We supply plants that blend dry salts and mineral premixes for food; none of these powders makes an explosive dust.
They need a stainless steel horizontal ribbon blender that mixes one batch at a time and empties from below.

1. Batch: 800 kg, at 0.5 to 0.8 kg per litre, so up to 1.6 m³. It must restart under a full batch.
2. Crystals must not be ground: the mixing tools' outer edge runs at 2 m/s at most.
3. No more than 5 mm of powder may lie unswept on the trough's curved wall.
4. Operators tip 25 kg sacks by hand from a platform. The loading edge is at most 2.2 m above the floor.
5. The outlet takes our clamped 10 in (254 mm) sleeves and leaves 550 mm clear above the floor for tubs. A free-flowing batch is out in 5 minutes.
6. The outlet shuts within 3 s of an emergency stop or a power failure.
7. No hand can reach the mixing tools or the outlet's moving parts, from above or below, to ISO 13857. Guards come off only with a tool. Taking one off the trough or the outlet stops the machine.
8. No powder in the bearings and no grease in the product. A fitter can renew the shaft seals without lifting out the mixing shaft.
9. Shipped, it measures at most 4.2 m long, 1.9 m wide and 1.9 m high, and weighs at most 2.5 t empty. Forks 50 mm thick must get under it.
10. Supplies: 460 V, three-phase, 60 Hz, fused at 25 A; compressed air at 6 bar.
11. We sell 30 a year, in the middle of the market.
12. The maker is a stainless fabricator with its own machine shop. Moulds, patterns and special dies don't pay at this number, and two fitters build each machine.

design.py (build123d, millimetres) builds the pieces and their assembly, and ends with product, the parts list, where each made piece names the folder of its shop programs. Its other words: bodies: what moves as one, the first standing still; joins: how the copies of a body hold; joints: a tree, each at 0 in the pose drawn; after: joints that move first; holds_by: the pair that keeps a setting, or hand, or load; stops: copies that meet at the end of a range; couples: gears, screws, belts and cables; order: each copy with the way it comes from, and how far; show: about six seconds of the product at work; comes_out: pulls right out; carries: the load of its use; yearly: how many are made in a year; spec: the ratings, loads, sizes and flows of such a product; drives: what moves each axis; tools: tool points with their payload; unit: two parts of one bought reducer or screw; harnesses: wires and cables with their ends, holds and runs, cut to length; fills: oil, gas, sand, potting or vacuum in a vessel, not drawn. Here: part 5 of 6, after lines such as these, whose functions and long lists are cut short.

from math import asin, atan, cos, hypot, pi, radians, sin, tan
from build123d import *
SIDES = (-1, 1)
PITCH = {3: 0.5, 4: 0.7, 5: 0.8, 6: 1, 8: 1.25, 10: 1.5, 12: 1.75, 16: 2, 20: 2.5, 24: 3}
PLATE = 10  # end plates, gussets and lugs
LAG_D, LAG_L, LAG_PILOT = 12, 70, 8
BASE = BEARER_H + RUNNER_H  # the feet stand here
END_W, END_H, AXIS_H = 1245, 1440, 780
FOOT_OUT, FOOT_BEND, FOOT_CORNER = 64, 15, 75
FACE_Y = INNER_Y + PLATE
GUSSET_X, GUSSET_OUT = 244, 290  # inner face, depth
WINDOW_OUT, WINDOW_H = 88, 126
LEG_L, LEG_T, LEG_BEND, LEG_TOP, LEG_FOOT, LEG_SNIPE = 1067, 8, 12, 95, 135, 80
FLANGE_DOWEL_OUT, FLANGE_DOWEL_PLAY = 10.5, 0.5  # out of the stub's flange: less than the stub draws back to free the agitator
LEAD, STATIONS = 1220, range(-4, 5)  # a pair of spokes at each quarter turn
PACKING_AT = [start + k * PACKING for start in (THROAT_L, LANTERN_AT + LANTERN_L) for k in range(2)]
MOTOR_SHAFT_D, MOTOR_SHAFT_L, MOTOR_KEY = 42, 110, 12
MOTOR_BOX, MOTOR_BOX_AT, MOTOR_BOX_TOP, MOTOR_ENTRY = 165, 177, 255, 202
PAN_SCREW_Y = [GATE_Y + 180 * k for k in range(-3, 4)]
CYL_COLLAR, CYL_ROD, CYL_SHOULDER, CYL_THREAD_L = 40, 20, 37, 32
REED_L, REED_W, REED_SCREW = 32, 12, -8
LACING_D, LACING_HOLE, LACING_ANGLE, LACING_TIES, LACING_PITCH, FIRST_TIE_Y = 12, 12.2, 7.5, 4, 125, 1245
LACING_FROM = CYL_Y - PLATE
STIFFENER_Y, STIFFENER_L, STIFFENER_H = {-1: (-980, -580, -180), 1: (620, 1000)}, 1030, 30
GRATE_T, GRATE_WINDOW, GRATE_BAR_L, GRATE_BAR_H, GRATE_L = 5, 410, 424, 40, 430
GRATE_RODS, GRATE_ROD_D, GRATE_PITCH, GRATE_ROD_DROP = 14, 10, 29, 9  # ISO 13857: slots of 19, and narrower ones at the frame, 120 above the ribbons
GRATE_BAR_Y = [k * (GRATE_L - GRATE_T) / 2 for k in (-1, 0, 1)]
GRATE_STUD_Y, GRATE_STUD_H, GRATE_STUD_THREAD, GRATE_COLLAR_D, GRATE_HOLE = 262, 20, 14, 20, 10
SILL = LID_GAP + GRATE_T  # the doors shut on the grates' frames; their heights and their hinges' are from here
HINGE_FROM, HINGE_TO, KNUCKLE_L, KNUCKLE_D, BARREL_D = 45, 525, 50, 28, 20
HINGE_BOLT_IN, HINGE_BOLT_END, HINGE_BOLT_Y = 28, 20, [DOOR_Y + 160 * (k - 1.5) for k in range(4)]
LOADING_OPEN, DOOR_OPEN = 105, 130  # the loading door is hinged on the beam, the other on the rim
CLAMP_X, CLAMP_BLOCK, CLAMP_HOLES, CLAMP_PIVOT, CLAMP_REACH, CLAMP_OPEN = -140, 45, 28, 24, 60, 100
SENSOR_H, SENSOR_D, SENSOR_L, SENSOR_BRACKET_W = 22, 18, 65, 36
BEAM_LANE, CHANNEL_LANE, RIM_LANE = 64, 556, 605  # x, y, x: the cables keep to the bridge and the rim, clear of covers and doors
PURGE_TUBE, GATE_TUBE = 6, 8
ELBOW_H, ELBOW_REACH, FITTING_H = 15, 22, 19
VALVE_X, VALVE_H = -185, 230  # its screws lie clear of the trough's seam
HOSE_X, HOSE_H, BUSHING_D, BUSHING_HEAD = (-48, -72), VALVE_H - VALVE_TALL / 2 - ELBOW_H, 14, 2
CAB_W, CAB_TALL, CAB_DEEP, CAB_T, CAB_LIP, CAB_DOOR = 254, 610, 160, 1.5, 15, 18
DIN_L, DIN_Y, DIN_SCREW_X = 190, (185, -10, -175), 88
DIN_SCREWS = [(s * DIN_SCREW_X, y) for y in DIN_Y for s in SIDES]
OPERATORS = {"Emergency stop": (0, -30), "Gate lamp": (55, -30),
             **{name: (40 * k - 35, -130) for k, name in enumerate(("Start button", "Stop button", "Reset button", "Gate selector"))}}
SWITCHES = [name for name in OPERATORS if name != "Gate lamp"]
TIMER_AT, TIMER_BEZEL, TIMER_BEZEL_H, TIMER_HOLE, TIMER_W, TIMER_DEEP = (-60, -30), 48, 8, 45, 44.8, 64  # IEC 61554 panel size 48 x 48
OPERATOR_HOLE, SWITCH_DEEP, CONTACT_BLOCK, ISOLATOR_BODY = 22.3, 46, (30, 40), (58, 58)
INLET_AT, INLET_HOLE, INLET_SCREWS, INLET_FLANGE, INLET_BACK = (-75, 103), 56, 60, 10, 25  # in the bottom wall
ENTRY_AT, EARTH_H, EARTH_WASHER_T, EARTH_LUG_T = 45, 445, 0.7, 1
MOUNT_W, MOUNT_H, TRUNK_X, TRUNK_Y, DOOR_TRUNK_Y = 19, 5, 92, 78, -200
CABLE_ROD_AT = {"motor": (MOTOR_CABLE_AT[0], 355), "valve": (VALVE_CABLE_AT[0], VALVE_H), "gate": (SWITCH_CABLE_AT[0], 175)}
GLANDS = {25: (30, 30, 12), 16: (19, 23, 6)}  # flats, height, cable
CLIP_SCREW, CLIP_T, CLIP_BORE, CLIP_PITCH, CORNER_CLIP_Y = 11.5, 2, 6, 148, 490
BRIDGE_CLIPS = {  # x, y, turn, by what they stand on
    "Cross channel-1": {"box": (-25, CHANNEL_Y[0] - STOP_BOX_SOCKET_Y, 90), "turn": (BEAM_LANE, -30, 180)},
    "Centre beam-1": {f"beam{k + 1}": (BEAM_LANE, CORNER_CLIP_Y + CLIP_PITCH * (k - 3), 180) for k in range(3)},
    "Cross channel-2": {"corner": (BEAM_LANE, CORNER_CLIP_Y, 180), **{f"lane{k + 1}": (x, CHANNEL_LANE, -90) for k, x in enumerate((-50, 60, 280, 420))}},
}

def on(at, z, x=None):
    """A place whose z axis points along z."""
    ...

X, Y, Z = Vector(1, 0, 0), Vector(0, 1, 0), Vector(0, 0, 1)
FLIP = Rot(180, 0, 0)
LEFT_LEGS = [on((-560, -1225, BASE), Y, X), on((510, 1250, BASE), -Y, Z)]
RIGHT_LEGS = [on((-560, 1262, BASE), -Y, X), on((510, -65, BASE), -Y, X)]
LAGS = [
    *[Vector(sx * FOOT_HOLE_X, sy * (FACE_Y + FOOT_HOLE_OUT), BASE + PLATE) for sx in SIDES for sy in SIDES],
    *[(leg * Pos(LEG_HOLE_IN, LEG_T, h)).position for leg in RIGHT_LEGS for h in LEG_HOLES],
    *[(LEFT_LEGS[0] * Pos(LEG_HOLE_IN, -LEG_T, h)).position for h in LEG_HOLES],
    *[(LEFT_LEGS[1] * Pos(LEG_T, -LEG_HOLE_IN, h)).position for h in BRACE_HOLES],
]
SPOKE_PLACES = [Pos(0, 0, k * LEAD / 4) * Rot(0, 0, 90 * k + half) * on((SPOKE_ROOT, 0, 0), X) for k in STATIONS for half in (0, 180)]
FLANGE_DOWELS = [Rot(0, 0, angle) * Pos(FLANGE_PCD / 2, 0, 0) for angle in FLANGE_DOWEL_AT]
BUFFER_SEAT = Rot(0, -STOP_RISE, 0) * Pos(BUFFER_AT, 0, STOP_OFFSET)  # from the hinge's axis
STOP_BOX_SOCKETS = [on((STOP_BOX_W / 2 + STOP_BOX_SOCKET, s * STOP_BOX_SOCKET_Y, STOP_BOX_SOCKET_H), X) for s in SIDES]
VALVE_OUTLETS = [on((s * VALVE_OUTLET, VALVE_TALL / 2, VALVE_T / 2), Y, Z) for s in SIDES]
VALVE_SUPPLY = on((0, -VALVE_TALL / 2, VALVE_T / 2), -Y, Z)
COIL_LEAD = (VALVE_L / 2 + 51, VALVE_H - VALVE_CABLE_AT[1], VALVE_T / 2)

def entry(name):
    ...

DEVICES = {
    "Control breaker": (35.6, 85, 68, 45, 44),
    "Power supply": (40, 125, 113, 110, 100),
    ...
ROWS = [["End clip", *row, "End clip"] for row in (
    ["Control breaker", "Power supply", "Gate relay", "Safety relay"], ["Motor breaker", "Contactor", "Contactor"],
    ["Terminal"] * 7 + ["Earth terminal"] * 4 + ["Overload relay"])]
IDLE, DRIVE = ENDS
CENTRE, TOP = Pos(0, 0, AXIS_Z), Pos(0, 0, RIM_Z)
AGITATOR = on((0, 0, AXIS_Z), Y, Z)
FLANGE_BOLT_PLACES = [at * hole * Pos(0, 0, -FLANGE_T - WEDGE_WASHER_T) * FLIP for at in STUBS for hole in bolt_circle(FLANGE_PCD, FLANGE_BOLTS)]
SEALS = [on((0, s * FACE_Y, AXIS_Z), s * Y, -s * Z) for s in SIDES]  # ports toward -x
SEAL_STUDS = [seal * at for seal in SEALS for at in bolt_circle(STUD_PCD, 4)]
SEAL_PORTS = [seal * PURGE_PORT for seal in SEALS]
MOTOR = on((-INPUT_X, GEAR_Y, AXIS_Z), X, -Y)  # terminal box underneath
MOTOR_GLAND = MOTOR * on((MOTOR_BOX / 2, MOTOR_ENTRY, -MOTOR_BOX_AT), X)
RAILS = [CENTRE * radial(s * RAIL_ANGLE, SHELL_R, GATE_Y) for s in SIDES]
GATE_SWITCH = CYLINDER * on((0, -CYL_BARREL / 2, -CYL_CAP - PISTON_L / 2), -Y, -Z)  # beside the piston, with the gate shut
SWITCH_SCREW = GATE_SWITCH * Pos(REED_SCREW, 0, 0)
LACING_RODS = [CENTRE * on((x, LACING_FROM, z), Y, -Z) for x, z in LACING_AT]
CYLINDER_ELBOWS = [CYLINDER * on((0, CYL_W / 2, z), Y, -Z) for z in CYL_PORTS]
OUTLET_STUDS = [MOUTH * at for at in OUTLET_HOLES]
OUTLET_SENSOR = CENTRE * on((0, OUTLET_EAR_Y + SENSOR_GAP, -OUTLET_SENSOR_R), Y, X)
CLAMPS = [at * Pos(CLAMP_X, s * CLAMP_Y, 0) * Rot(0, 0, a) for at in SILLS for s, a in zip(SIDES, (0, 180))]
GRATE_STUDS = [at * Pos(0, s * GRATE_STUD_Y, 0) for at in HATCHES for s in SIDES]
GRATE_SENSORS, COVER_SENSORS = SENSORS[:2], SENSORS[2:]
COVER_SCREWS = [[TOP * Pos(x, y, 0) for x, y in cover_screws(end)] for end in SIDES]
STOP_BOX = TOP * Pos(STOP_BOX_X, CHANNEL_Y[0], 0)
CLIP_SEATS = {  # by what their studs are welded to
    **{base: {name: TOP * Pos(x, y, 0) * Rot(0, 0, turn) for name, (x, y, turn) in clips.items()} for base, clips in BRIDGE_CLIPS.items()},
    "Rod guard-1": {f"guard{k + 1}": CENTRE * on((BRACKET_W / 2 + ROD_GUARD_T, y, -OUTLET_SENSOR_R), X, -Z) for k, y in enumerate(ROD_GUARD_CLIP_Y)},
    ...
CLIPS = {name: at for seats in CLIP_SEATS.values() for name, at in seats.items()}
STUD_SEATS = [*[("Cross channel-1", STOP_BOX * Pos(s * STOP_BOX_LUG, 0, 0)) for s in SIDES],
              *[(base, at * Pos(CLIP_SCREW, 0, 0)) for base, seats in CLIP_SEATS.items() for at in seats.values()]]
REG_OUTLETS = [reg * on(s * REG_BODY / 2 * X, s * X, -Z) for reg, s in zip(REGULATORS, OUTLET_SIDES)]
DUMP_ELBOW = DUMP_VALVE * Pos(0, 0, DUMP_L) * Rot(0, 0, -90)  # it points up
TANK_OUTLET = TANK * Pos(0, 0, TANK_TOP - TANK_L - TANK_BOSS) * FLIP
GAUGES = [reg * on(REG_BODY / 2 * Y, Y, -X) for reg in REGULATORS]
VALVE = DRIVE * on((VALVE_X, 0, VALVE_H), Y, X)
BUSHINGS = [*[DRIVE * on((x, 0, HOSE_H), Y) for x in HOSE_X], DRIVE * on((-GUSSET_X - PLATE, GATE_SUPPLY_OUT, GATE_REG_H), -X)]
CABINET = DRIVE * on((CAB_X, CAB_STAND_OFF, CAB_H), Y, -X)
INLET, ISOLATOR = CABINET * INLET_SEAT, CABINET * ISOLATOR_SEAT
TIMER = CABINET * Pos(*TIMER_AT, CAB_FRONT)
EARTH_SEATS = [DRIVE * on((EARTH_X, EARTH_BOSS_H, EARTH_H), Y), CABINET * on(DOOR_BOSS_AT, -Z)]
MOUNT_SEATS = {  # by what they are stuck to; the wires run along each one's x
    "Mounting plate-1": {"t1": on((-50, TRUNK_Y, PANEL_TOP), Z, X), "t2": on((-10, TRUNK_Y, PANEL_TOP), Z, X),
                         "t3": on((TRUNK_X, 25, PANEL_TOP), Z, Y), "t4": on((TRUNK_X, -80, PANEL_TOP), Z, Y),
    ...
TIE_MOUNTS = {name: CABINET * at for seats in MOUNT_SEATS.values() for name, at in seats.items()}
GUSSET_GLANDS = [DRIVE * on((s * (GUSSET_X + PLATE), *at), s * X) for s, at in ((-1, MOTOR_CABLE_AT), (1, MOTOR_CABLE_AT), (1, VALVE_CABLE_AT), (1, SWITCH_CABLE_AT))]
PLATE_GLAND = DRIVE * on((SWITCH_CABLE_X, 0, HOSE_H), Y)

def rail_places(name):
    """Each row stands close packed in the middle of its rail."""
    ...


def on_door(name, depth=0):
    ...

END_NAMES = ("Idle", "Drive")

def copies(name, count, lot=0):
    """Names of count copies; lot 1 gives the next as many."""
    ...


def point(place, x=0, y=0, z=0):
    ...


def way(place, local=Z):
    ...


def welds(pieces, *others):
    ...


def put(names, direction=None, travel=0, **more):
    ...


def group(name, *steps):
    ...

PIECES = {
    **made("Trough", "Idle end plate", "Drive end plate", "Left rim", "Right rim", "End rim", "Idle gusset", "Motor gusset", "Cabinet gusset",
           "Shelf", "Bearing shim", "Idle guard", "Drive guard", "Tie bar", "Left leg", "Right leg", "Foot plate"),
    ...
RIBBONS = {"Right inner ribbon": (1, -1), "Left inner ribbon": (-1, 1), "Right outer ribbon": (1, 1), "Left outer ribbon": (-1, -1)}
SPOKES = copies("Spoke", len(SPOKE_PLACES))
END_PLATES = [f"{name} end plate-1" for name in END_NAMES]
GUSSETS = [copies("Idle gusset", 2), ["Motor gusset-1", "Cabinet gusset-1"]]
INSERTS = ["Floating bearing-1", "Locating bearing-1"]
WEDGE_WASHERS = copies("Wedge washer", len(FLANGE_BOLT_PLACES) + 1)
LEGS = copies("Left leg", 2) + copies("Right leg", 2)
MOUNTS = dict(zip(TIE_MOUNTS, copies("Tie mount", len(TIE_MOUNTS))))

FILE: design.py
PLATE_MOUNTS, WALL_MOUNTS, DOOR_MOUNTS = ([MOUNTS[name] for name in seats] for seats in MOUNT_SEATS.values())
CABLE_RODS = dict(zip(CABLE_ROD_AT, copies("Cable rod", len(CABLE_ROD_AT))))
SPACERS = copies("Cover spacer", sum(map(len, COVER_SCREWS)))
STIFFENERS = copies("Cover stiffener", sum(map(len, STIFFENER_Y.values())))
UNDER_COVER = [STIFFENERS[:len(STIFFENER_Y[-1])] + SPACERS[:len(COVER_SCREWS[0])], STIFFENERS[len(STIFFENER_Y[-1]):] + SPACERS[len(COVER_SCREWS[0]):]]
CLIP_COPIES = dict(zip(CLIPS, copies("Cable clip", len(CLIPS))))
ON_COVER = [copies("Handle", 2), [*copies("Handle", 2, 1), "Vent stub-1"]]
GRATES = [[f"Grate frame-{k + 1}", *copies("Grate flag", 2, k), *copies("Grate bar", len(GRATE_BAR_Y), k), *copies("Grate rod", GRATE_RODS, k), f"Door gasket-{k + 3}"] for k in (0, 1)]
DOORS = [[*[f"{name}-{k + 1}" for name in ("Door", "Door gasket", "Hinge leaf", "Hinge barrel")], f"Handle-{k + 5}", *copies("Hinge bush", 2, k)] for k in (0, 1)]


def spokes_under(hand, end, start):
    return [SPOKES[2 * STATIONS.index(end * k) + (start + k * (hand < 0)) % 2] for k in STATIONS if k >= 0]

def on_studs(name, *bases):
    """The weld studs on these pieces, or their washers or nuts."""
    return [f"{name}-{k + 1}" for k, (base, _) in enumerate(STUD_SEATS) if base in bases]


def end_joins(e):
    """What is joined alike at the idle (0) and the drive (1) end."""
    name, n = END_NAMES[e], e + 1
    return [
        *welds(["Trough-1", "Left rim-1", "Right rim-1", f"End rim-{n}", f"Regulator bracket-{n}", *copies("Seal stud", 4, e)], END_PLATES[e]),
        *welds(GUSSETS[e], END_PLATES[e], f"End rim-{n}", f"Shelf-{n}"),
        *welds([f"Stub flange-{n}"], f"{name} stub-1"),
        *[[dowel, f"Stub flange-{n}", "press"] for dowel in copies("Flange dowel", len(FLANGE_DOWELS), e)],  # a transition fit, m6 in H7
        *[[dowel, f"Seal base-{n}", "press"] for dowel in copies("Seal dowel", 2, e)],  # a transition fit, m6 in H7
        *welds([*copies("Channel end", 2, e), "Centre beam-1", *copies("Clamp block", 4)[e::2], *copies("Grate stud", 4)[e::2]], f"Cross channel-{n}"),
        *welds(UNDER_COVER[e] + ON_COVER[e], f"{name} cover-1"),
        [f"{name} gasket-1", f"{name} cover-1", "glue"],
    ]


def hatch_joins(k):
    """What is joined alike in the loading hatch (0) and the other (1)."""
    n = k + 1
    return [
        *welds([f"Grate frame-{n}", *copies("Grate rod", GRATE_RODS, k)], *copies("Grate bar", len(GRATE_BAR_Y), k)),
        *welds(copies("Grate flag", 2, k), f"Grate frame-{n}"),
        [f"Door gasket-{k + 3}", f"Grate frame-{n}", "glue"],
        *welds([f"Handle-{k + 5}", f"Hinge leaf-{n}"], f"Door-{n}"),
        *welds([f"Hinge barrel-{n}"], f"Hinge leaf-{n}"),
        *[[bush, f"Hinge barrel-{n}", "press"] for bush in copies("Hinge bush", 2, k)],
        [f"Door gasket-{n}", f"Door-{n}", "glue"],
        *welds(copies("Hinge knuckle", 2, k), ("Backrest-1", "Hinge base-1")[k]),
    ]


JOINS = [
    *end_joins(0), *end_joins(1), *hatch_joins(0), *hatch_joins(1),
    *welds(["Left rim-1", "Right rim-1", *copies("Gate rail", 2), *copies("Gate end bar", 2), "Cylinder bracket-1"], "Trough-1"),
    ["Gate seal-1", "Trough-1", "glue"],
    *welds(copies("Lacing rod", 2), "Cylinder bracket-1", "Drive end plate-1"),
    *welds(CABLE_RODS.values(), *GUSSETS[1]),
    *welds(["Shelf-2", "Torque pin-1"], "Torque anchor-1"),
    *welds(["Regulator bracket-3", "Regulator bracket-4", "Earth boss-1", *copies("Cabinet bar", 2)], "Drive end plate-1"),
    *[[foot, leg, "weld"] for foot, leg in zip(copies("Foot plate", 4), LEGS)],
    *welds(copies("Shaft flange", 2) + SPOKES, "Main shaft-1"),
    *[join for name, (hand, end) in RIBBONS.items() for start in (0, 1) for join in welds(spokes_under(hand, end, start), f"{name}-{start + 1}")],
    *[[insert, f"{name} stub-1", "press"] for insert, name in zip(INSERTS, END_NAMES)],  # a tapered adapter sleeve grips the stub
    ["Torque bush-1", "Torque arm-1", "press"],
    *welds(["Blade lug-1"], "Gate blade-1"),
    *welds(["Spout-1", "Guard lug-1", "Sensor lug-1", "Liner peg-1"], "Gate pan-1"),
    *welds(["Spout-1", *copies("Outlet stud", len(OUTLET_STUDS))], "Spout flange-1"),
    *welds(["Outlet flange-1", "Outlet grid-1"], "Outlet tube-1"),
    ["Outlet gasket-1", "Outlet flange-1", "glue"],
    *[join for base in CLIP_SEATS for join in welds(on_studs("Clip stud", base), base)],
    ["Clevis pin-1", "Clevis-1", "clamp"],  # its spring clip snaps over the clevis's shank and is not drawn
    *welds(["Backrest-1"], "Centre beam-1", "Cross channel-2"),
    *welds(copies("Sensor bracket", 2), "Cross channel-2"), *welds(["Sensor bracket-3"], "Cross channel-1"), *welds(["Sensor bracket-4"], "End rim-2"),
    *welds(["Stop arm-1"], "Door-2", "Hinge leaf-2"),
    ["Vent filter-1", "Vent stub-1", "clamp"],
    ["Timer frame-1", "Timer-1", "snap"],
    *[[bushing, plate, "snap"] for bushing, plate in zip(copies("Tube bushing", len(BUSHINGS)), ["Drive end plate-1"] * 2 + ["Motor gusset-1"])],
    *[[nut, "Mounting plate-1", "press"] for nut in copies("Rail nut", len(DIN_SCREWS))],  # self-clinching
    *[[clip, f"DIN rail-{k + 1}", "clamp"] for k in range(len(ROWS)) for clip in copies("End clip", 2, k)],
    *[[MOUNTS[name], base, "glue"] for base, seats in MOUNT_SEATS.items() for name in seats],
]


def both_ends(steps):
    return [step for e in (0, 1) for step in steps(e, e + 1, END_NAMES[e], SIDES[e] * Y)]


def end_steps(e, n, name, out):
    return [put(END_PLATES[e], out, 50), put(GUSSETS[e], out, 100), put(f"End rim-{n}", Z, 50), put(copies("Seal stud", 4, e), out, 350),
            put(f"Shelf-{n}", out, 250), put(f"Regulator bracket-{n}", out, 100)]


def stub_steps(e, n, name, out):
    return [group(f"{name} stub", put(f"{name} stub-1"), put(f"Stub flange-{n}", -out, 50), put(copies("Flange dowel", len(FLANGE_DOWELS), e), -out, 50)),
            put(f"@{name} stub", path=[list(-600 * out), [0, 0, 900]])]


def seal_steps(e, n, name, out):
    """The box's nuts go on last, when the bearing carries the shaft and the packing has centred the box on it."""
    packing, halves, screws = copies("Packing ring", len(PACKING_AT), e), copies("Gland follower", 2, e), copies("Follower screw", 2, e)
    along_shaft = [f"@{name} seal", *packing[:2], f"Lantern ring-{n}", *packing[2:], f"Gland bush-{n}", f"@{name} follower",
                   copies("Follower nut", 2, e), f"Bearing shim-{n}", [f"Bearing base-{n}", f"Bearing cap-{n}", INSERTS[e]]]
    parting = Vector(way(SEALS[e], X))
    return [*regulator_steps(e, f"Purge elbow-{n}", f"Air plug-{n}"),
            group(f"{name} seal", put(f"Seal base-{n}"), put(copies("Seal dowel", 2, e), -X, 30), put(f"Seal cap-{n}", -X, 30),
                  put([*copies("Seal screw", 2, e), f"Purge fitting-{n}"], -X, 120), put(copies("Gland stud", 2, e), out, 30), put(f"Seal O-ring-{n}", -out, 20)),
            group(f"{name} follower", put(halves[0]), put(halves[1], -parting, 30), put(screws[0], parting, 40), put(screws[1], -parting, 40)),
            *[put(item, out, 600) for item in along_shaft],
            put(copies("Bearing cap bolt", 2, e) + copies("Washer", 2, e), Z, 200), put(copies("Bearing bolt", 2, e), Z, 300), put(copies("Lock nut", 2, e), -Z, 60),
            *[put([nut for nut, at in zip(copies("Housing nut", 4, e), SEAL_STUDS[4 * e:]) if at.position.X * s > 0],
                  path=[list(20 * out), [100 * s, 0, 0], [0, 0, 300], list(400 * out)]) for s in SIDES]]


def grate_steps(k):
    n, (first, middle, last) = k + 1, copies("Grate bar", len(GRATE_BAR_Y), k)
    return [group(f"grate {n}", put(middle), put(copies("Grate rod", GRATE_RODS, k), Y, GRATE_L), put(first, -Y, 20), put(last, Y, 20),
                  put(f"Grate frame-{n}", Z, 20), put(copies("Grate flag", 2, k), Z, 40), put(f"Door gasket-{k + 3}", -Z, 60)),
            put(f"@grate {n}", Z, 100), put(copies("Grate nut", 2, k), Z, 40)]


def door_steps(k):
    n = k + 1
    stop = [put("Stop arm-1", Z, 50), put("Door buffer-2", way(BUFFER_SEAT, -Z), 20)]
    return [group(f"door {n}", put(f"Door-{n}"), put(f"Hinge leaf-{n}", Z, 30), put(f"Hinge barrel-{n}", X, 30), put(f"Handle-{k + 5}", Z, 50), *stop * k,
                  *[put(bush, s * Y, 20) for bush, s in zip(copies("Hinge bush", 2, k), SIDES)], put(f"Door gasket-{n}", -Z, 50)),
            put(f"@door {n}", Z, 100), put(f"Hinge pin-{n}", Y, HINGE_TO - HINGE_FROM + 10), put(copies("Set screw", 2, k), X, 20)]


def cover_steps(e, n, name, out):
    return [group(f"{name} cover", put(f"{name} cover-1"), put(UNDER_COVER[e], -Z, 50), put(ON_COVER[e], Z, 50), put(f"{name} gasket-1", -Z, 50)),
            put(f"@{name} cover", Z, 100)]


def clip_steps(direction, *bases):
    clips = [CLIP_COPIES[name] for base in bases for name in CLIP_SEATS[base]]
    return [put(parts, direction, 20) for parts in (clips, on_studs("Clip washer", *bases), on_studs("Clip nut", *bases))]


def regulator_steps(k, outlet_fitting, *inlet):
    n, outlet_way = k + 1, Vector(way(REG_OUTLETS[k]))
    return [put([f"Regulator-{n}", f"Filter bowl-{n}"], -Z, 50), put(f"Regulator nut-{n}", path=[[0, 0, 40], way(GAUGES[k], 60 * Z), [0, 0, -300]]),
            *[put(unit, -outlet_way, 20) for unit in inlet], put([f"Gauge-{n}", f"Gauge dial-{n}", f"Gauge pointer-{n}"], way(GAUGES[k]), 30),
            put(outlet_fitting, outlet_way, 20)]


STUBS_BACK = {copy: [0, SIDES[e] * (FLANGE_DOWEL_OUT + 1.5), 0] for e, name in enumerate(END_NAMES)
              for copy in (f"{name} stub-1", f"Stub flange-{e + 1}", *copies("Flange dowel", len(FLANGE_DOWELS), e))}
IN_FLANGES = {"Wedge washer": FLANGE_BOLT_PLACES, "Flange bolt": FLANGE_BOLT_PLACES}
ON_RAILS = [name for row in ROWS for name in row]
HEADS = [f"{name}-1" for name in (*OPERATORS, "Timer")]
ON_DOOR = [*copies("Contact block", len(SWITCHES)), "Lamp block-1", "Timer frame-1", *DOOR_MOUNTS, "Earth lock washer-2", "Earth screw-2"]
DOOR_ASIDE = {copy: [2 * CAB_W, CAB_W, 0] for copy in ("Cabinet door-1", "Cabinet latch-1", "Legend plate-1", *HEADS, *ON_DOOR)}  # it is swung open on its hinges
LEG_LAGS = list(zip(copies("Lag screw", len(LAGS)), LAGS))[4:]

ORDER = [
    group("skid", put(copies("Bearer", 2)), put(["Left runner-1", "Right runner-1"], Z, 50), put(copies("Skid screw", 8), -Z, 130)),
    put("@skid"),
    group("body", put("Trough-1"), put("Left rim-1", -X, 50), put("Right rim-1", X, 50), *both_ends(end_steps),
          put("Torque anchor-1", Y, 50), put("Torque pin-1", Y, 50), put(["Regulator bracket-3", "Regulator bracket-4", *copies("Cabinet bar", 2)], Y, 350),
          put(["Earth boss-1", *on_studs("Clip stud", "Drive end plate-1")], Y, 50), put(["Sensor bracket-4", *on_studs("Clip stud", "Right rim-1", "End rim-2")], Z, 50),
          put(list(CABLE_RODS.values()), X, END_W),
          *[put(copy, way(at), 50) for copy, at in zip(copies("Gate rail", 2), RAILS)],
          put([*copies("Gate end bar", 2), "Cylinder bracket-1"], -Z, 60), put(copies("Lacing rod", 2), path=[[0, -PLATE - 2, 0], [0, 0, -300]])),
    put("@body", Z, 100),
    *[put(copies("Lag screw", 2, e), Z, 100) for e in (0, 1)],

    group("agitator", put("Main shaft-1"), *[put(flange, s * Y, 50) for flange, s in zip(copies("Shaft flange", 2), SIDES)],
          *[put([spoke for spoke, at in zip(SPOKES, SPOKE_PLACES) if d.dot(Vector(way(AGITATOR * at))) > 0.5], d, 100) for d in (Z, X, -Z, -X)],
          *[put(copy, end * Y, 1500, lead=hand * LEAD, at=point(CENTRE)) for name, (hand, end) in RIBBONS.items() for copy in copies(name, 2)]),
    *both_ends(stub_steps),
    put("@agitator", Z, 1300, aside=STUBS_BACK),
    *[put([f"{name}-{k + 1}" for k, at in enumerate(places) if at.position.X * sx > 0 and at.position.Y * sy > 0],
          path=[[0, -sy * 57, 0], [sx * 200, 0, 0], [0, 0, 900]]) for name, places in IN_FLANGES.items() for sx in SIDES for sy in SIDES],
    *both_ends(seal_steps),

    put("Drive key-1", Z, 30),
    group("gearbox", put(["Gearbox housing-1", "Gearbox output-1", "Gearbox input-1"]),
          put("Torque arm-1", -Y, 30), put("Torque bush-1", -Y, 50), put(copies("Drive lock washer", 4, 1), -Y, 60),
          put(copies("Arm bolt", 4), -Y, 60), put("Eye bolt-1", Z, 30)),
    put("@gearbox", Y, 350),
    put(["End washer-1", "Washer-5"], Y, 60), put(WEDGE_WASHERS[-1], Y, 60), put(["End bolt-1", "Lock nut-5"], Y, 60),
    put("Gearbox cap-1", Y, 60), put(copies("Cap screw", 4), Y, 60),
    group("motor", put(["Motor housing-1", "Motor shaft-1"]), put("Power gland-4", -Y, 20), put("Eye bolt-2", Z, 30)),
    put("@motor", -X, MOTOR_SHAFT_L + 50),
    *[put(copy, -X, 40) for copy in copies("Drive lock washer", 4) + copies("Motor bolt", 4)],

    group("blade", put("Gate blade-1"), put("Blade lug-1", -Z, 30)),
    group("gate", put("Gate pan-1"), put("Spout-1", -Z, 50), put("Spout flange-1", -Z, 20),
          put(["Guard lug-1", "Sensor lug-1", "Liner peg-1", *copies("Outlet stud", len(OUTLET_STUDS))], -Z, 50),
          put("Outlet sensor-1", path=[[0, 20, 0], [0, 0, -60]]), put("Sensor nut-5", path=[[0, SENSOR_L, 0], [0, 0, -60]]),
          put("Gate track-1", Z, 50), put("@blade", Z, 100), put(["Gate seat-1", *copies("Gate shim", 2)], Z, 50)),
    put("Gate seal-1", -Z, 60), put("@gate", -Z, 60),
    *[put(copies("Pan screw", len(PAN_SCREW_Y), e), way(at), 30) for e, at in enumerate(RAILS)],
    put("Clevis-1", -Z, 60), put("Clevis pin-1", -X, 50),
    group("cylinder", put(["Cylinder body-1", "Cylinder rod-1"]), put("Rod nut-1", -Y, 50), put(copies("Speed control", 2), -X, 20),
          put("Switch nut-1", X, 20, turn={"at": point(SWITCH_SCREW), "axis": way(SWITCH_SCREW), "angle": 90}),
          put("Gate switch-1", X, 20), put("Switch screw-1", X, 30)),
    put("@cylinder", path=[[0, CYL_THREAD_L + 2, 0], [0, 0, -100]]),
    put(copies("Cylinder screw", 4), -Y, 30),
    group("rod guard", put("Rod guard-1"), put(on_studs("Clip stud", "Rod guard-1"), X, 20), *clip_steps(X, "Rod guard-1")), put("@rod guard", -Z, 80),
    *[put(copies("Rod guard screw", 2, e), s * X, 20) for e, s in enumerate(SIDES)],
    group("outlet guard", put("Outlet flange-1"), put("Outlet tube-1", -Z, 20), put("Outlet grid-1", -Z, 20), put("Outlet gasket-1", Z, 60)),
    put("@outlet guard", -Z, 80), put(copies("Outlet nut", len(OUTLET_STUDS)), -Z, 60),

    put(copies("Tie bar", 2), Z, 100),
    group("bridge", put("Centre beam-1"), *[put(channel, s * Y, 30) for channel, s in zip(copies("Cross channel", 2), SIDES)],
          *[put(copies("Channel end", 4)[e::2], s * X, 30) for e, s in enumerate(SIDES)],
          put([*copies("Clamp block", 4), *copies("Grate stud", 4), "Backrest-1"], Z, 50), put(copies("Sensor bracket", 3) + copies("Hinge knuckle", 2), Z, 50),
          put(on_studs("Clip stud", *BRIDGE_CLIPS), Z, 20), put(copies("Grate sensor", 2), X, 20), put(copies("Sensor nut", 2), X, SENSOR_L),
          put("Cover sensor-1", Y, 20), put("Sensor nut-3", Y, SENSOR_L), put("Door buffer-1", -X, 20),
          put("Stop box-1", Z, 30), put("Emergency stop-2", Z, 30), *clip_steps(Z, *BRIDGE_CLIPS)),
    put("@bridge", Z, 100),
    *[put(copies("Tie bolt", 2, e) + copies("Channel bolt", 4, e), s * X, 100) for e, s in enumerate(SIDES)],
    group("rim hinge", put("Hinge base-1"), put(copies("Hinge knuckle", 2, 1), Z, 30)),
    put("@rim hinge", Z, 30), put(copies("Hinge bolt", len(HINGE_BOLT_Y)), -Z, 30),
    *grate_steps(0), *grate_steps(1),
    *both_ends(cover_steps),
    put(copies("Cover screw", len(SPACERS)), Z, 30), put("Vent filter-1", Z, 30),
    put("Cover sensor-2", Y, 20), put("Sensor nut-4", Y, SENSOR_L), *clip_steps(Z, "Right rim-1", "End rim-2"), *clip_steps(Y, "Drive end plate-1"),

    *regulator_steps(2, "Supply fitting-1", ["Dump valve-1", "Dump lever-1"], "Air elbow-3"),
    put("Air tank-1", path=[[0, 0, -50], [-400, 0, 0]]), put("Regulator nut-4", path=[[0, 0, 40], [-400, 0, 0]]),
    put("Supply fitting-3", -Z, 20), put("Check valve-1", Z, 20), put("Air plug-3", Z, 20),
    group("valve", put(["Solenoid valve-1", "Valve coil-1"]), put(copies("Air elbow", 2), -Z, 20), put(["Supply fitting-2", *copies("Silencer", 2)], Z, 20)),
    put("@valve", path=[[0, 10, 0], [0, 0, 60], [0, 200, 0]]), put(copies("Valve screw", 2), Y, 50),
    *[put(f"Tube bushing-{k + 1}", way(at), 20) for k, at in enumerate(BUSHINGS)],

    group("panel", put("Mounting plate-1"), put(copies("Rail nut", len(DIN_SCREWS)), -Y, 20),
          put(copies("DIN rail", len(DIN_Y)), Y, 20), put(copies("Rail screw", len(DIN_SCREWS)), Y, 20),
          *[put(f"{name}-{ON_RAILS[:k + 1].count(name)}", -X, DIN_L) for k, name in enumerate(ON_RAILS)],  # they snap on from the front
          put(PLATE_MOUNTS, Y, 150)),
    group("enclosure", put(["Cabinet case-1", "Cabinet door-1", "Cabinet latch-1"]), put("Legend plate-1", Y, 20), put(HEADS, Y, TIMER_DEEP + 10),
          *[put(item, -Y, TIMER_DEEP + 10, aside={"Cabinet case-1": [0, -CAB_W, 0]}) for item in (ON_DOOR[:-1], ON_DOOR[-1])],
          put(["Supply inlet-1", "Power gland-1", *copies("Signal gland", 3)], -Z, 40), put(copies("Inlet screw", 4), -Z, 30),
          put(["Signal gland-4", "Signal gland-5"], Z, 20), put("Isolator-1", X, 30)),
    put("Power gland-2", -X, 20), put(["Power gland-3", "Signal gland-6", "Signal gland-7"], X, 20),
    put(["Signal gland-8", "Earth lock washer-1"], Y, 20), put("Earth screw-1", Y, 20),
    put("@enclosure", Y, 350),
    *[put(item, Y, 250, aside=DOOR_ASIDE) for item in (copies("Cabinet washer", 4), copies("Cabinet screw", 4), "@panel", copies("Plate screw", 4))],
    *[put(item, path=[list(30 * d), [0, 200, 0]], aside=DOOR_ASIDE) for item, d in (
        (["Power gland nut-1", *copies("Signal gland nut", 3), *copies("Inlet nut", 4)], Z), (["Signal gland nut-4", "Signal gland nut-5"], -Z),
        (["Isolator body-1", *WALL_MOUNTS], -X))],

    *door_steps(0), *door_steps(1),
    *[put([f"Clamp base-{k + 1}", f"Clamp arm-{k + 1}"], Z, 60) for k in range(len(CLAMPS))], put(copies("Clamp screw", 4 * len(CLAMPS)), Z, 60),
    put("Idle guard-1", -Y, 400), put("Drive guard-1", path=[[0, 0, 150], [0, 400, 0]]),
    *[put(copies("Guard screw", 2, k), d, 30) for k, d in enumerate((-X, X, X, -X))],
    *[step for k, (leg, at) in enumerate(zip(LEGS, LEFT_LEGS + RIGHT_LEGS))
      for step in (group(f"leg {k + 1}", put(leg), put(f"Foot plate-{k + 1}", way(at, -Z), 30)), put(f"@leg {k + 1}", Z, 30))],
    *[put([lag for lag, at in LEG_LAGS if at.X * s > 0], Z, LEG_FOOT + LAG_L + 10) for s in SIDES],
]


def fitting(copy, place, elbow=True):
    mouth = place * (on((ELBOW_REACH, 0, ELBOW_H), X) if elbow else Pos(0, 0, FITTING_H))
    return {"on": copy, "by": "fitting", "at": point(mouth), "out": way(mouth)}


def air_line(name, d, start, end, run, after=f"Tube bushing-{len(BUSHINGS)}", colour="black", **holds):
    return {"name": name, "after": after, "ends": {"a": start, "b": end}, "holds": holds, "runs": [["a", *run, "b"]],
            "cables": [{"kind": f"PU hose {d}x{d - 2} {colour}", "d": d, "from": "a", "to": "b"}]}


def bushing_hold(k):
    return {"by": f"Tube bushing-{k + 1}", "at": point(BUSHINGS[k], z=BUSHING_HEAD / 2), "along": way(BUSHINGS[k])}


def lacing(k, d):
    """Ties that hold a line of diameter d under lacing rod k, from the end plate inward."""
    return {f"l{n}": {"tie": f"Lacing rod-{k + 1}", "at": point(LACING_RODS[k], (LACING_D + d) / 2, 0, FIRST_TIE_Y - n * LACING_PITCH - LACING_FROM), "along": [0, 1, 0]}
            for n in range(LACING_TIES)}


def rod_ties(name, d, *places, side=1):
    """Ties that hold a line of diameter d on (1) or under (-1) a cable rod, at these x."""
    out, h = CABLE_ROD_AT[name]
    return {f"r{n}": {"tie": CABLE_RODS[name], "at": point(DRIVE, x, out, h + side * (LACING_D + d) / 2), "along": [1, 0, 0]} for n, x in enumerate(places)}


def mount_tie(name):
    at = TIE_MOUNTS[name]
    return {"tie": MOUNTS[name], "at": point(at, z=MOUNT_H + 4), "along": way(at, X), **(ON_BENCH if MOUNTS[name] in PLATE_MOUNTS else {})}


def gate_line(name, k, run, **holds):
    """From the valve's outlet k, in a half turn and through the end plate, to the cylinder; outlet 0 has the air while the coil is dead."""
    outlet = fitting(f"Air elbow-{k + 1}", VALVE * VALVE_OUTLETS[k]) | {"after": "Silencer-1"}  # pushed in on the bench
    return air_line(name, GATE_TUBE, outlet, fitting(f"Speed control-{2 - k}", CYLINDER_ELBOWS[1 - k]), run, wall=bushing_hold(k), **holds)


def gland_hold(copy, place, d):
    return {"by": copy, "at": point(place, z=GLANDS[d][1] / 2), "along": way(place)}


def clip_holds(*names):
    return {name: {"by": CLIP_COPIES[name], "at": point(CLIPS[name], z=CLIP_BORE / 2 + CLIP_T), "along": way(CLIPS[name], Y)} for name in names}


def taut(holds, pitch):
    """A run through evenly spaced holds."""
    return [holds[0], *[word for hold in holds[1:] for word in (pitch + 1, hold)]]


def m12_plug(copy, place, z=0):
    return {"on": copy, "by": "M12 4", "at": point(place, z=z), "out": way(place)}


def sensor_cable(net, start, end):
    return {"kind": "4x0.34 cable 600 V", "d": SIGNAL_CABLE, "from": start, "to": end,
            "cores": [["+24V", "1", "1", "brown", 0.1], [f"{net}2", "2", "2", "white", 0.02], ["0V", "3", "3", "blue", 0.1], [f"{net}1", "4", "4", "black", 0.02]]}


def trunk_cable(pairs, d, start, end):
    """It feeds the sensors on the bridge, and brings back as many pairs of their signals."""
    cores = TRUNK_CORES[:2 + 2 * pairs]
    return {"kind": f"{len(cores)}x0.25 cable 600 V", "d": d, "from": start, "to": end, "cores": [[net, pin, pin, colour, amps] for net, pin, colour, amps in cores]}


def branch_cable(net, start, end):
    """A sensor's cable that ends in a moulded Y of the trunk."""
    cable, pins = sensor_cable(net, start, end), {core[0]: core[1] for core in TRUNK_CORES}
    return cable | {"cores": [[name, pin, pins[name], *rest] for name, pin, _, *rest in cable["cores"]]}


def lane_splice(x):
    return {"by": "splice", "at": point(TOP, x, CHANNEL_LANE, INLINE_H), "along": [1, 0, 0]}


def ferrules(copy, face, pins, pitch):
    """Terminals in a row along the face's x; a slash begins the next tier."""
    tiers = [tier.split() for tier in pins.split("/")]
    return {"on": copy, "by": "ferrule", "at": point(face), "out": way(face), "row": way(face, X),
            "pins": {pin: point(face, (k - (len(tier) - 1) / 2) * pitch, (t - (len(tiers) - 1) / 2) * 2 * pitch) for t, tier in enumerate(tiers) for k, pin in enumerate(tier)}}


def device_end(name, side, height, pins, pitch, k=0, x=0):
    """In the top (1) or the bottom (-1) of a rail device."""
    return ferrules(f"{name}-{k + 1}", rail_places(name)[k] * on((x, side * DEVICES[name][1] / 2, height), side * Y, X), pins, pitch)


def terminal_end(name, k, side, pins):
    """In neighbouring terminals, from this one on."""
    pitch = DEVICES[name][0]
    return device_end(name, side, 25, pins, pitch, k, (len(pins.split()) - 1) * pitch / 2)


def button_end(name, pins):
    face = on_door(name, CAB_T) * on((0, -CONTACT_BLOCK[1] / 2, -SWITCH_DEEP / 2), -Y, X)
    return ferrules(f"Contact block-{SWITCHES.index(name) + 1}" if name in SWITCHES else "Lamp block-1", face, pins, 7)


def isolator_end(side):
    return ferrules("Isolator body-1", ISOLATOR * on((0, side * ISOLATOR_BODY[1] / 2, -32), side * Y, X), POLES, 12)


def earth_ring(k):
    return {"on": f"Earth lock washer-{k + 1}", "by": "ring M6", "at": point(EARTH_SEATS[k], z=EARTH_WASHER_T), "out": [0, 0, 1], "row": way(EARTH_SEATS[k])}


def inside(x, y, z):
    return point(CABINET, x, y, z)


def phases(stage, start, end):
    return [[f"{pin}{stage}", f"{start}.{pin}", f"{end}.{pin}", "4 mm2 black 600 V", MOTOR_AMPS] for pin in POLES.split()]


def power_link(name, stage, start, end, run):
    return {"name": name, "ends": {"a": start, "b": end}, "runs": [["a", *run, "b"]], "wires": phases(stage, "a", "b")}


def power_cable(stage, start, end):
    cores = [[f"{pin}{stage}", pin, pin, colour, MOTOR_AMPS] for pin, colour in zip(POLES.split(), ("brown", "black", "grey"))]
    return [{"kind": "4x4 cable 600 V", "d": POWER_CABLE, "from": start, "to": end, "cores": [*cores, ["PE", "PE", "PE", "green-yellow", 0]]}]


POLES, MOTOR_AMPS, EARTH_WIRE, POWER_CABLE, SIGNAL_CABLE = "L1 L2 L3", 19, "4 mm2 green-yellow 600 V", 11.4, 5.2
LINK_CABLE, TRUNK_CABLE, INLINE_H = 5.5, 6, 9  # six cores, eight cores; the axis of what is moulded into them
TRUNK_PLUG = point(TOP, RIM_LANE, 685, INLINE_H)  # the bridge's wiring parts here
TRUNK_CORES = [("+24V", "2", "brown", 0.3), ("0V", "7", "blue", 0.3), ("STATION1", "1", "white", 0.02), ("STATION2", "3", "green", 0.02),
               ("LOADING1", "4", "yellow", 0.02), ("LOADING2", "5", "grey", 0.02), ("GRATE1", "6", "pink", 0.02), ("GRATE2", "8", "red", 0.02)]
ON_BENCH = {"after": PLATE_MOUNTS[0]}  # before the plate goes into the cabinet
CONTROL_WIRES = [
    ("+24V", "supply.P1", "relay.A1"), ("+24V", "supply.P2", "relay.13"), ("+24V", "supply.P3", "relay.23"), ("+24V", "supply.P4", "sensors.1"),
    ("0V", "supply.M1", "relay.A2"), ("0V", "relay.A2", "lamp.X2"), ("0V", "supply.M2", "line.A2"), ("0V", "line.A2", "run.A2"), ("0V", "run.A2", "gate.A2"),
    ("0V", "lamp.X2", "timer.A2"), ("0V", "supply.M3", "valve.2"), ("0V", "supply.M4", "sensors.3"),
    ("STOP1", "relay.S11", "emergency.11"), ("STOP1R", "emergency.12", "relay.S12"), ("STOP2", "relay.S21", "emergency.21"), ("STOP2R", "emergency.22", "relay.S22"),
    ("OUTLET1", "sensors.4", "relay.S42"), ("OUTLET2", "sensors.2", "relay.S52"),
    ("RESET", "relay.S33", "reset.13"), ("RESETR", "reset.14", "line.21"), ("DROPPED1", "line.22", "run.21"), ("DROPPED2", "run.22", "relay.S34"),
    ("SAFE", "relay.14", "overload.95"), ("COOL", "overload.96", "stop.11"), ("COOL", "stop.11", "timer.A1"), ("READY", "stop.12", "start.13"), ("READY", "start.13", "run.13"),
    ("RUN", "start.14", "timer.15"), ("RUN", "timer.15", "run.14"), ("RUN", "start.14", "timer.B2"), ("COIL", "timer.16", "run.A1"),
    ("SAFE2", "relay.24", "line.A1"), ("SAFE2", "relay.24", "selector.13"), ("SAFE2", "line.A1", "selector.21"), ("HOLD", "selector.22", "gate.11"),
    ("OPEN", "selector.14", "gate.A1"), ("OPEN", "selector.14", "gate.14"), ("OPEN", "gate.14", "valve.1"),
    ("SHUT", "sensors.5", "lamp.X1"), ("SHUT", "lamp.X1", "timer.B1"),
]
MOTOR_END = device_end("Overload relay", -1, 45, POLES, 12)
OUTLET_CABLE = sensor_cable("OUTLET", "outlet", "split")
SPLIT_Y = FIRST_TIE_Y - (LACING_TIES - 1.6) * LACING_PITCH  # the gate's sensors share a cable up to a moulded Y between the last two ties
LACED = taut([f"l{n}" for n in range(LACING_TIES)], LACING_PITCH)
BEAM_CLIPS, RIM_CLIPS = [*CLIP_SEATS["Centre beam-1"], "corner"], [*CLIP_SEATS["Right rim-1"], "edge"]
LOOP_X, LOOP_OUT = (VALVE_X + sum(HOSE_X) / 2) / 2, 100  # the crown of the gate tubes' outer half turn
PURGE_LOOP = [(-405, 88, 1010), (-350, 88, 895), (-GUSSET_X - PLATE, WINDOW_OUT - 10, AXIS_H + WINDOW_H / 2 - 12)]  # x, out, height

# Supplies
#   460 V 60 Hz, three phases and earth, fused at 25 A in the plant: inlet, isolator.
#   24 V DC, 2.5 A: isolator, control breaker, power supply.
#   Earth: inlet, earth terminals; from these to the frame, the motor, the cabinet's door, the power supply's case and its 0 V.
#   Plant air at 6 bar: a coupling plug at each purge's filter-regulator, and one at the gate's tank, behind a non-return valve.
#     The tank feeds the gate's filter-regulator through a lockable dump valve, and keeps air for one stroke.
#   Purge air at 1 bar: regulator, tube, lantern ring, along the shaft into the trough, and out through the vent filter.
# Loads and inputs
#   Motor, 11 kW, 19 A: isolator, motor breaker, line contactor, run contactor, overload relay, cable "Motor".
#     Its brake is fed from its own terminals, and falls in when the motor's current stops.
#   Safety relay, six pairs of inputs: the cabinet's emergency stop, harness "Control"; the idle cover's sensor, cable "Idle cover", through the
#     emergency stop on the bridge, and each grate's sensor, harnesses "Bridge" and "Bridge trunk"; the drive cover's sensor, cable "Drive cover";
#     the outlet guard's sensor, cable "Gate sensors".
#     Its first contact feeds overload, stop, start, timer and the run contactor; its second the line contactor and the gate's selector.
#     The reset runs through both contactors' break contacts: if one welds, the other stops the motor and nothing starts again.
#   Gate solenoid, 24 V, 3 W: selector, gate relay, terminals, cable "Gate valve". "Open" makes the relay, which holds itself, whether the motor runs or not.
#     "Shut", an emergency stop, a guard taken off or a power failure drops it: the valve springs back and the air shuts the gate, behind its guards.
#     A reset does not open it again. For washing, the gate is opened and the dump valve locked.
#   Gate switch, 24 V: cable "Gate sensors". Only while the gate is shut does the lamp burn and the timer count, so it never cuts a discharge short.
#   Timer, 24 V, in the cabinet's door: it is set and read from outside once the safety relay is reset, and starts with the motor.
HARNESSES = [
    *[air_line(f"{name} purge", PURGE_TUBE, fitting(f"Purge elbow-{e + 1}", REG_OUTLETS[e]), fitting(f"Purge fitting-{e + 1}", SEAL_PORTS[e], False),
               [636, *[[x, SIDES[e] * (FACE_Y + out), BASE + h] for x, out, h in PURGE_LOOP]], f"@{name} seal", "white") for e, name in enumerate(END_NAMES)],
    air_line("Gate supply", GATE_TUBE, fitting("Supply fitting-1", REG_OUTLETS[2], False), fitting("Supply fitting-2", VALVE * VALVE_SUPPLY, False),
             [137, "gusset", 146], gusset=bushing_hold(2)),
    air_line("Tank", GATE_TUBE, fitting("Supply fitting-3", TANK_OUTLET, False), fitting("Air elbow-3", DUMP_ELBOW), [238]),
    gate_line("Gate shut", 0, [264, point(DRIVE, LOOP_X, LOOP_OUT, HOSE_H), "wall", 260]),
    gate_line("Gate open", 1, [86, "r0", 116, "wall", 141, *LACED, 125], **rod_ties("gate", GATE_TUBE, LOOP_X), **lacing(0, GATE_TUBE)),
    {"name": "Supply",
     "ends": {"inlet": ferrules("Supply inlet-1", INLET * Pos(0, 0, -INLET_BACK) * FLIP, f"PE {POLES}", 12), "isolator": isolator_end(-1),
              "earth": terminal_end("Earth terminal", 0, 1, "PE")},
     "holds": {"y": {"at": inside(-80, -215, 85), "along": [0, 0, 1]}},
     "runs": [["inlet", 66, "y", 80, "isolator"], ["y", 185, inside(-45, -115, 62), "earth"]],
     "wires": [*phases("", "inlet", "isolator"), ["PE", "inlet.PE", "earth.PE", EARTH_WIRE]]},
    {"name": "Feed",
     "ends": {"isolator": isolator_end(1), "motor": device_end("Motor breaker", 1, 35, POLES, 17.8), "control": device_end("Control breaker", -1, 35, "L1 L2", 17.8) | ON_BENCH},
     "holds": {"feed": mount_tie("feed")},
     "runs": [["isolator", 136, "feed", 135, inside(-80, 88, 62), "motor"], ["feed", 120, inside(-85, 98, 74), "control"]],
     "wires": [*phases("A", "isolator", "motor"), *[[f"{pin}A", f"isolator.{pin}", f"control.{pin}", "2.5 mm2 black 600 V", 0.3] for pin in ("L1", "L2")]]},
    power_link("Breaker link", "B", device_end("Motor breaker", -1, 35, POLES, 17.8), device_end("Contactor", -1, 45, POLES, 12), [125, inside(-20, -105, 58)]),
    power_link("Contactor link", "C", device_end("Contactor", 1, 45, POLES, 12), device_end("Contactor", 1, 45, POLES, 12, 1), [120, inside(27, 85, 62)]),
    power_link("Overload link", "E", device_end("Contactor", -1, 45, POLES, 12, 1), device_end("Overload relay", 1, 45, POLES, 12), [75]),
    {"name": "Control feed",
     "ends": {"a": device_end("Control breaker", 1, 35, "L1 L2", 17.8), "b": device_end("Power supply", 1, 35, "L1 L2", 8)}, "runs": [["a", 100, inside(-35, 280, 52), "b"]],
     "wires": [[f"{pin}D", f"a.{pin}", f"b.{pin}", "1.5 mm2 black 600 V", 0.3] for pin in ("L1", "L2")]},
    {"name": "Control",
     "ends": {"supply": device_end("Power supply", -1, 15, "P1 P2 P3 P4 / M1 M2 M3 M4 M5", 5), "gate": device_end("Gate relay", -1, 15, "A1 A2 / 11 14", 5),
              "case": device_end("Power supply", 1, 35, "PE", 8, x=12) | ON_BENCH,
              "timer": ferrules("Timer-1", TIMER * on((0, -TIMER_W / 2, 10 - TIMER_DEEP), -Y, X), "A1 A2 B1 B2 15 16", 7),
              "relay": device_end("Safety relay", -1, 25, "A1 A2 13 14 23 24 / S11 S12 S21 S22 / S33 S34 S42 S52", 5) | ON_BENCH,
              "line": device_end("Contactor", 1, 15, "A1 21 22 A2", 6), "run": device_end("Contactor", 1, 15, "A1 13 14 21 22 A2", 6, 1),
              "overload": device_end("Overload relay", 1, 15, "95 96", 9, x=-8),
              "sensors": terminal_end("Terminal", 0, 1, "1 2 3 4 5"), "valve": terminal_end("Terminal", 5, 1, "1 2"),
              "emergency": button_end("Emergency stop", "11 12 21 22"), "lamp": button_end("Gate lamp", "X1 X2"),
              "start": button_end("Start button", "13 14"), "stop": button_end("Stop button", "11 12"),
              "reset": button_end("Reset button", "13 14"), "selector": button_end("Gate selector", "13 14 21 22"),
              "earth": terminal_end("Earth terminal", 1, 1, "PE M CASE"), "door": earth_ring(1)},
     "holds": {name: mount_tie(name) for name in TIE_MOUNTS if name != "feed"},
     "runs": [["t1", 41, "t2", 135, "t3", 108, "t4", 158, "valve"], ["t4", 184, "sensors"], ["t4", 92, "overload"], ["t4", 125, "earth"],
              ["t1", 79, "supply"], ["t2", 52, "line"], ["t2", 75, "gate"], ["t2", 95, "relay"], ["t2", 85, "run"], ["t3", 123, "t5", 148, "t6", 80, "case"],
              {"via": ["t1", 100, "w1", 100, "w2", 215, "d1"], "cover": "grey sleeve"},
              ["d1", 95, "d4", 65, "emergency"], ["d4", 115, "lamp"], ["d1", 80, "d2", 82, "d3", 100, "selector"],
              ["d2", 65, "start"], ["d2", 100, "stop"], ["d3", 65, "reset"], ["d1", 85, "door"], ["d1", 128, "timer"]],
     "wires": [*[[*wire, "0.5 mm2 blue 600 V", 0.5] for wire in CONTROL_WIRES], ["PE", "earth.PE", "door.1", EARTH_WIRE],
               *[[*wire, "1.5 mm2 green-yellow 600 V"] for wire in (("0V>PE", "supply.M5", "earth.M"), ("PE", "earth.CASE", "case.PE"))]]},
    {"name": "Frame earth",
     "ends": {"cabinet": terminal_end("Earth terminal", 2, -1, "PE"), "frame": earth_ring(0)},
     "holds": {"g1": gland_hold("Signal gland-1", CABINET * entry("earth"), 16)},
     "runs": [["cabinet", 120, "g1", 145, "frame"]], "wires": [["PE", "cabinet.PE", "frame.1", "10 mm2 green-yellow 600 V"]]},

    {"name": "Motor",
     "ends": {"cabinet": MOTOR_END | {"pins": terminal_end("Earth terminal", 3, -1, "PE")["pins"] | MOTOR_END["pins"]},
              "motor": ferrules("Motor housing-1", MOTOR * on((-47.5, MOTOR_ENTRY, -MOTOR_BOX_AT), X, Z), f"PE {POLES}", 20)},
     "holds": {"g1": gland_hold("Power gland-1", CABINET * entry("motor"), 25), "g2": gland_hold("Power gland-3", GUSSET_GLANDS[1], 25),
               "g3": gland_hold("Power gland-2", GUSSET_GLANDS[0], 25), "g4": gland_hold("Power gland-4", MOTOR_GLAND, 25),
               **rod_ties("motor", POWER_CABLE, LACING_PITCH, 0, -LACING_PITCH, side=-1)},
     "runs": [["cabinet", 108, "g1", 322, "g2", 150, "r0", LACING_PITCH + 1, "r1", LACING_PITCH + 1, "r2", 150, "g3", 440, "g4", 145, "motor"]],
     "cables": power_cable("M", "cabinet", "motor")},
    {"name": "Gate valve",
     "ends": {"cabinet": terminal_end("Terminal", 5, -1, "1 2"), "coil": {"on": "Valve coil-1", "by": "mould", "at": point(VALVE, *COIL_LEAD), "out": way(VALVE, X)}},
     "holds": {"g1": gland_hold("Signal gland-2", CABINET * entry("valve"), 16), "g2": gland_hold("Signal gland-6", GUSSET_GLANDS[2], 16),
               **rod_ties("valve", SIGNAL_CABLE, LACING_PITCH, 0)},
     "runs": [["cabinet", 118, "g1", 432, "g2", 145, "r0", LACING_PITCH + 1, "r1", 121, "coil"]],
     "cables": [{"kind": "2x0.5 cable 600 V", "d": SIGNAL_CABLE, "from": "cabinet", "to": "coil",
                 "cores": [["OPEN", "1", "1", "brown", 0.13], ["0V", "2", "2", "blue", 0.13]]}]},
    {"name": "Gate sensors",
     "ends": {"cabinet": terminal_end("Terminal", 0, -1, "1 2 3 4 5"),
              "split": {"by": "splice", "at": point(LACING_RODS[1], LACING_D + 3, 0, SPLIT_Y - LACING_FROM), "along": [0, 1, 0]},
              "reed": {"on": "Gate switch-1", "by": "lead", "at": point(GATE_SWITCH, REED_L / 2, 0, REED_W / 2), "out": way(GATE_SWITCH, X)},
              "outlet": m12_plug("Outlet sensor-1", OUTLET_SENSOR, SENSOR_L) | {"exit": [1, 0, 0]}},
     "holds": {"g1": gland_hold("Signal gland-3", CABINET * entry("switch"), 16), "g2": gland_hold("Signal gland-7", GUSSET_GLANDS[3], 16),
               "g3": gland_hold("Signal gland-8", PLATE_GLAND, 16), **rod_ties("gate", SIGNAL_CABLE, 140), **lacing(1, SIGNAL_CABLE), **clip_holds(*CLIP_SEATS["Rod guard-1"])},
     "runs": [["cabinet", 118, "g1", 518, "g2", 131, "r0", 115, "g3", 150, *LACED[:-2], 53, "split"], ["split", 175, "reed"],
              ["split", 78, LACED[-1], 265, "guard2", 243, "guard1", 177, "outlet"]],
     "cables": [{"kind": "5x0.34 cable 600 V", "d": SIGNAL_CABLE, "from": "split", "to": "cabinet", "cores": [*OUTLET_CABLE["cores"], ["SHUT", "5", "5", "grey", 0.03]]},
                {"kind": "2x0.5 cable", "d": SIGNAL_CABLE, "from": "reed", "to": "split", "cores": [["+24V", "1", "1", "brown", 0.03], ["SHUT", "2", "5", "blue", 0.03]]},
                OUTLET_CABLE]},
    {"name": "Idle cover", "after": "@bridge",
     "ends": {"sensor": m12_plug("Cover sensor-1", COVER_SENSORS[0], SENSOR_L) | {"exit": [-1, 0, 0]}, "stop": m12_plug("Stop box-1", STOP_BOX * STOP_BOX_SOCKETS[1])},
     "runs": [["sensor", 133, "stop"]], "cables": [sensor_cable("IDLE", "sensor", "stop")]},
    {"name": "Bridge", "after": "@bridge",
     "ends": {"stop": m12_plug("Stop box-1", STOP_BOX * STOP_BOX_SOCKETS[0]) | {"keyed": "a socket, where the sensor's is a plug"},
              "loading": m12_plug("Grate sensor-1", GRATE_SENSORS[0], SENSOR_L), "grate": m12_plug("Grate sensor-2", GRATE_SENSORS[1], SENSOR_L),
              "y1": lane_splice(140), "y2": lane_splice(545), "plug": {"by": "M12 8", "at": TRUNK_PLUG, "out": [0, -1, 0], "mates": "Bridge trunk.plug"}},
     "holds": clip_holds(*[name for clips in BRIDGE_CLIPS.values() for name in clips]),
     "runs": [["stop", 112, "box", 127, "turn", 77, *taut(BEAM_CLIPS, CLIP_PITCH), 115, "y1"], ["loading", 149, "lane1", 111, "lane2", 81, "y1"],
              ["y1", 141, "lane3", 141, "lane4", 126, "y2"], ["grate", 120, "y2"], ["y2", 125, "plug"]],
     "cables": [branch_cable("STATION", "stop", "y1"), branch_cable("LOADING", "loading", "y1"), trunk_cable(2, LINK_CABLE, "y1", "y2"),
                branch_cable("GRATE", "grate", "y2"), trunk_cable(3, TRUNK_CABLE, "y2", "plug")]},
    {"name": "Bridge trunk", "after": "Signal gland nut-4",
     "ends": {"relay": device_end("Safety relay", 1, 30, "1 2 3 4 / 5 6 7 8", 5, x=-11),
              "plug": {"by": "M12 8", "at": TRUNK_PLUG, "out": [0, 1, 0], "mates": "Bridge.plug"}},
     "holds": {"g1": gland_hold("Signal gland-4", CABINET * entry("bridge"), 16), **clip_holds(*RIM_CLIPS, "plate")},
     "runs": [["plug", 106, *taut(RIM_CLIPS, CLIP_PITCH), 260, point(DRIVE, RIM_LANE, FOOT_OUT + 25, END_H - 30), "plate", 222, "g1", 85, "relay"]],
     "cables": [trunk_cable(3, TRUNK_CABLE, "plug", "relay")]},
    {"name": "Drive cover", "after": "Signal gland nut-5",
     "ends": {"relay": device_end("Safety relay", 1, 30, "1 2 3 4", 5, x=11), "sensor": m12_plug("Cover sensor-2", COVER_SENSORS[1], SENSOR_L) | {"exit": [0, 0, -1]}},
     "holds": {"g1": gland_hold("Signal gland-5", CABINET * entry("cover"), 16)},
     "runs": [["sensor", 255, "g1", 95, "relay"]], "cables": [sensor_cable("DRIVE", "sensor", "relay")]},
]

DOOR_JOINTS, GRATE_JOINTS = {"loading door": LOADING_OPEN, "door": DOOR_OPEN}, ("loading grate", "grate")
CLAMP_JOINTS = ["idle clamp", "drive clamp", "far idle clamp", "far drive clamp"]
NUT_JOINTS = [f"grate nut {k + 1}" for k in range(len(GRATE_STUDS))]
NUT_OFF = 360 * round((GRATE_STUD_H - SILL) / PITCH[8])
UNCLAMPED = [dict.fromkeys(CLAMP_JOINTS[2 * k:2 * k + 2], CLAMP_OPEN) for k in (0, 1)]
OPENED = [{**clamps, door: angle} for clamps, (door, angle) in zip(UNCLAMPED, DOOR_JOINTS.items())]

product = {
    "name": "Stainless steel ribbon blender",
    "yearly": 30,
    "pieces": PIECES,
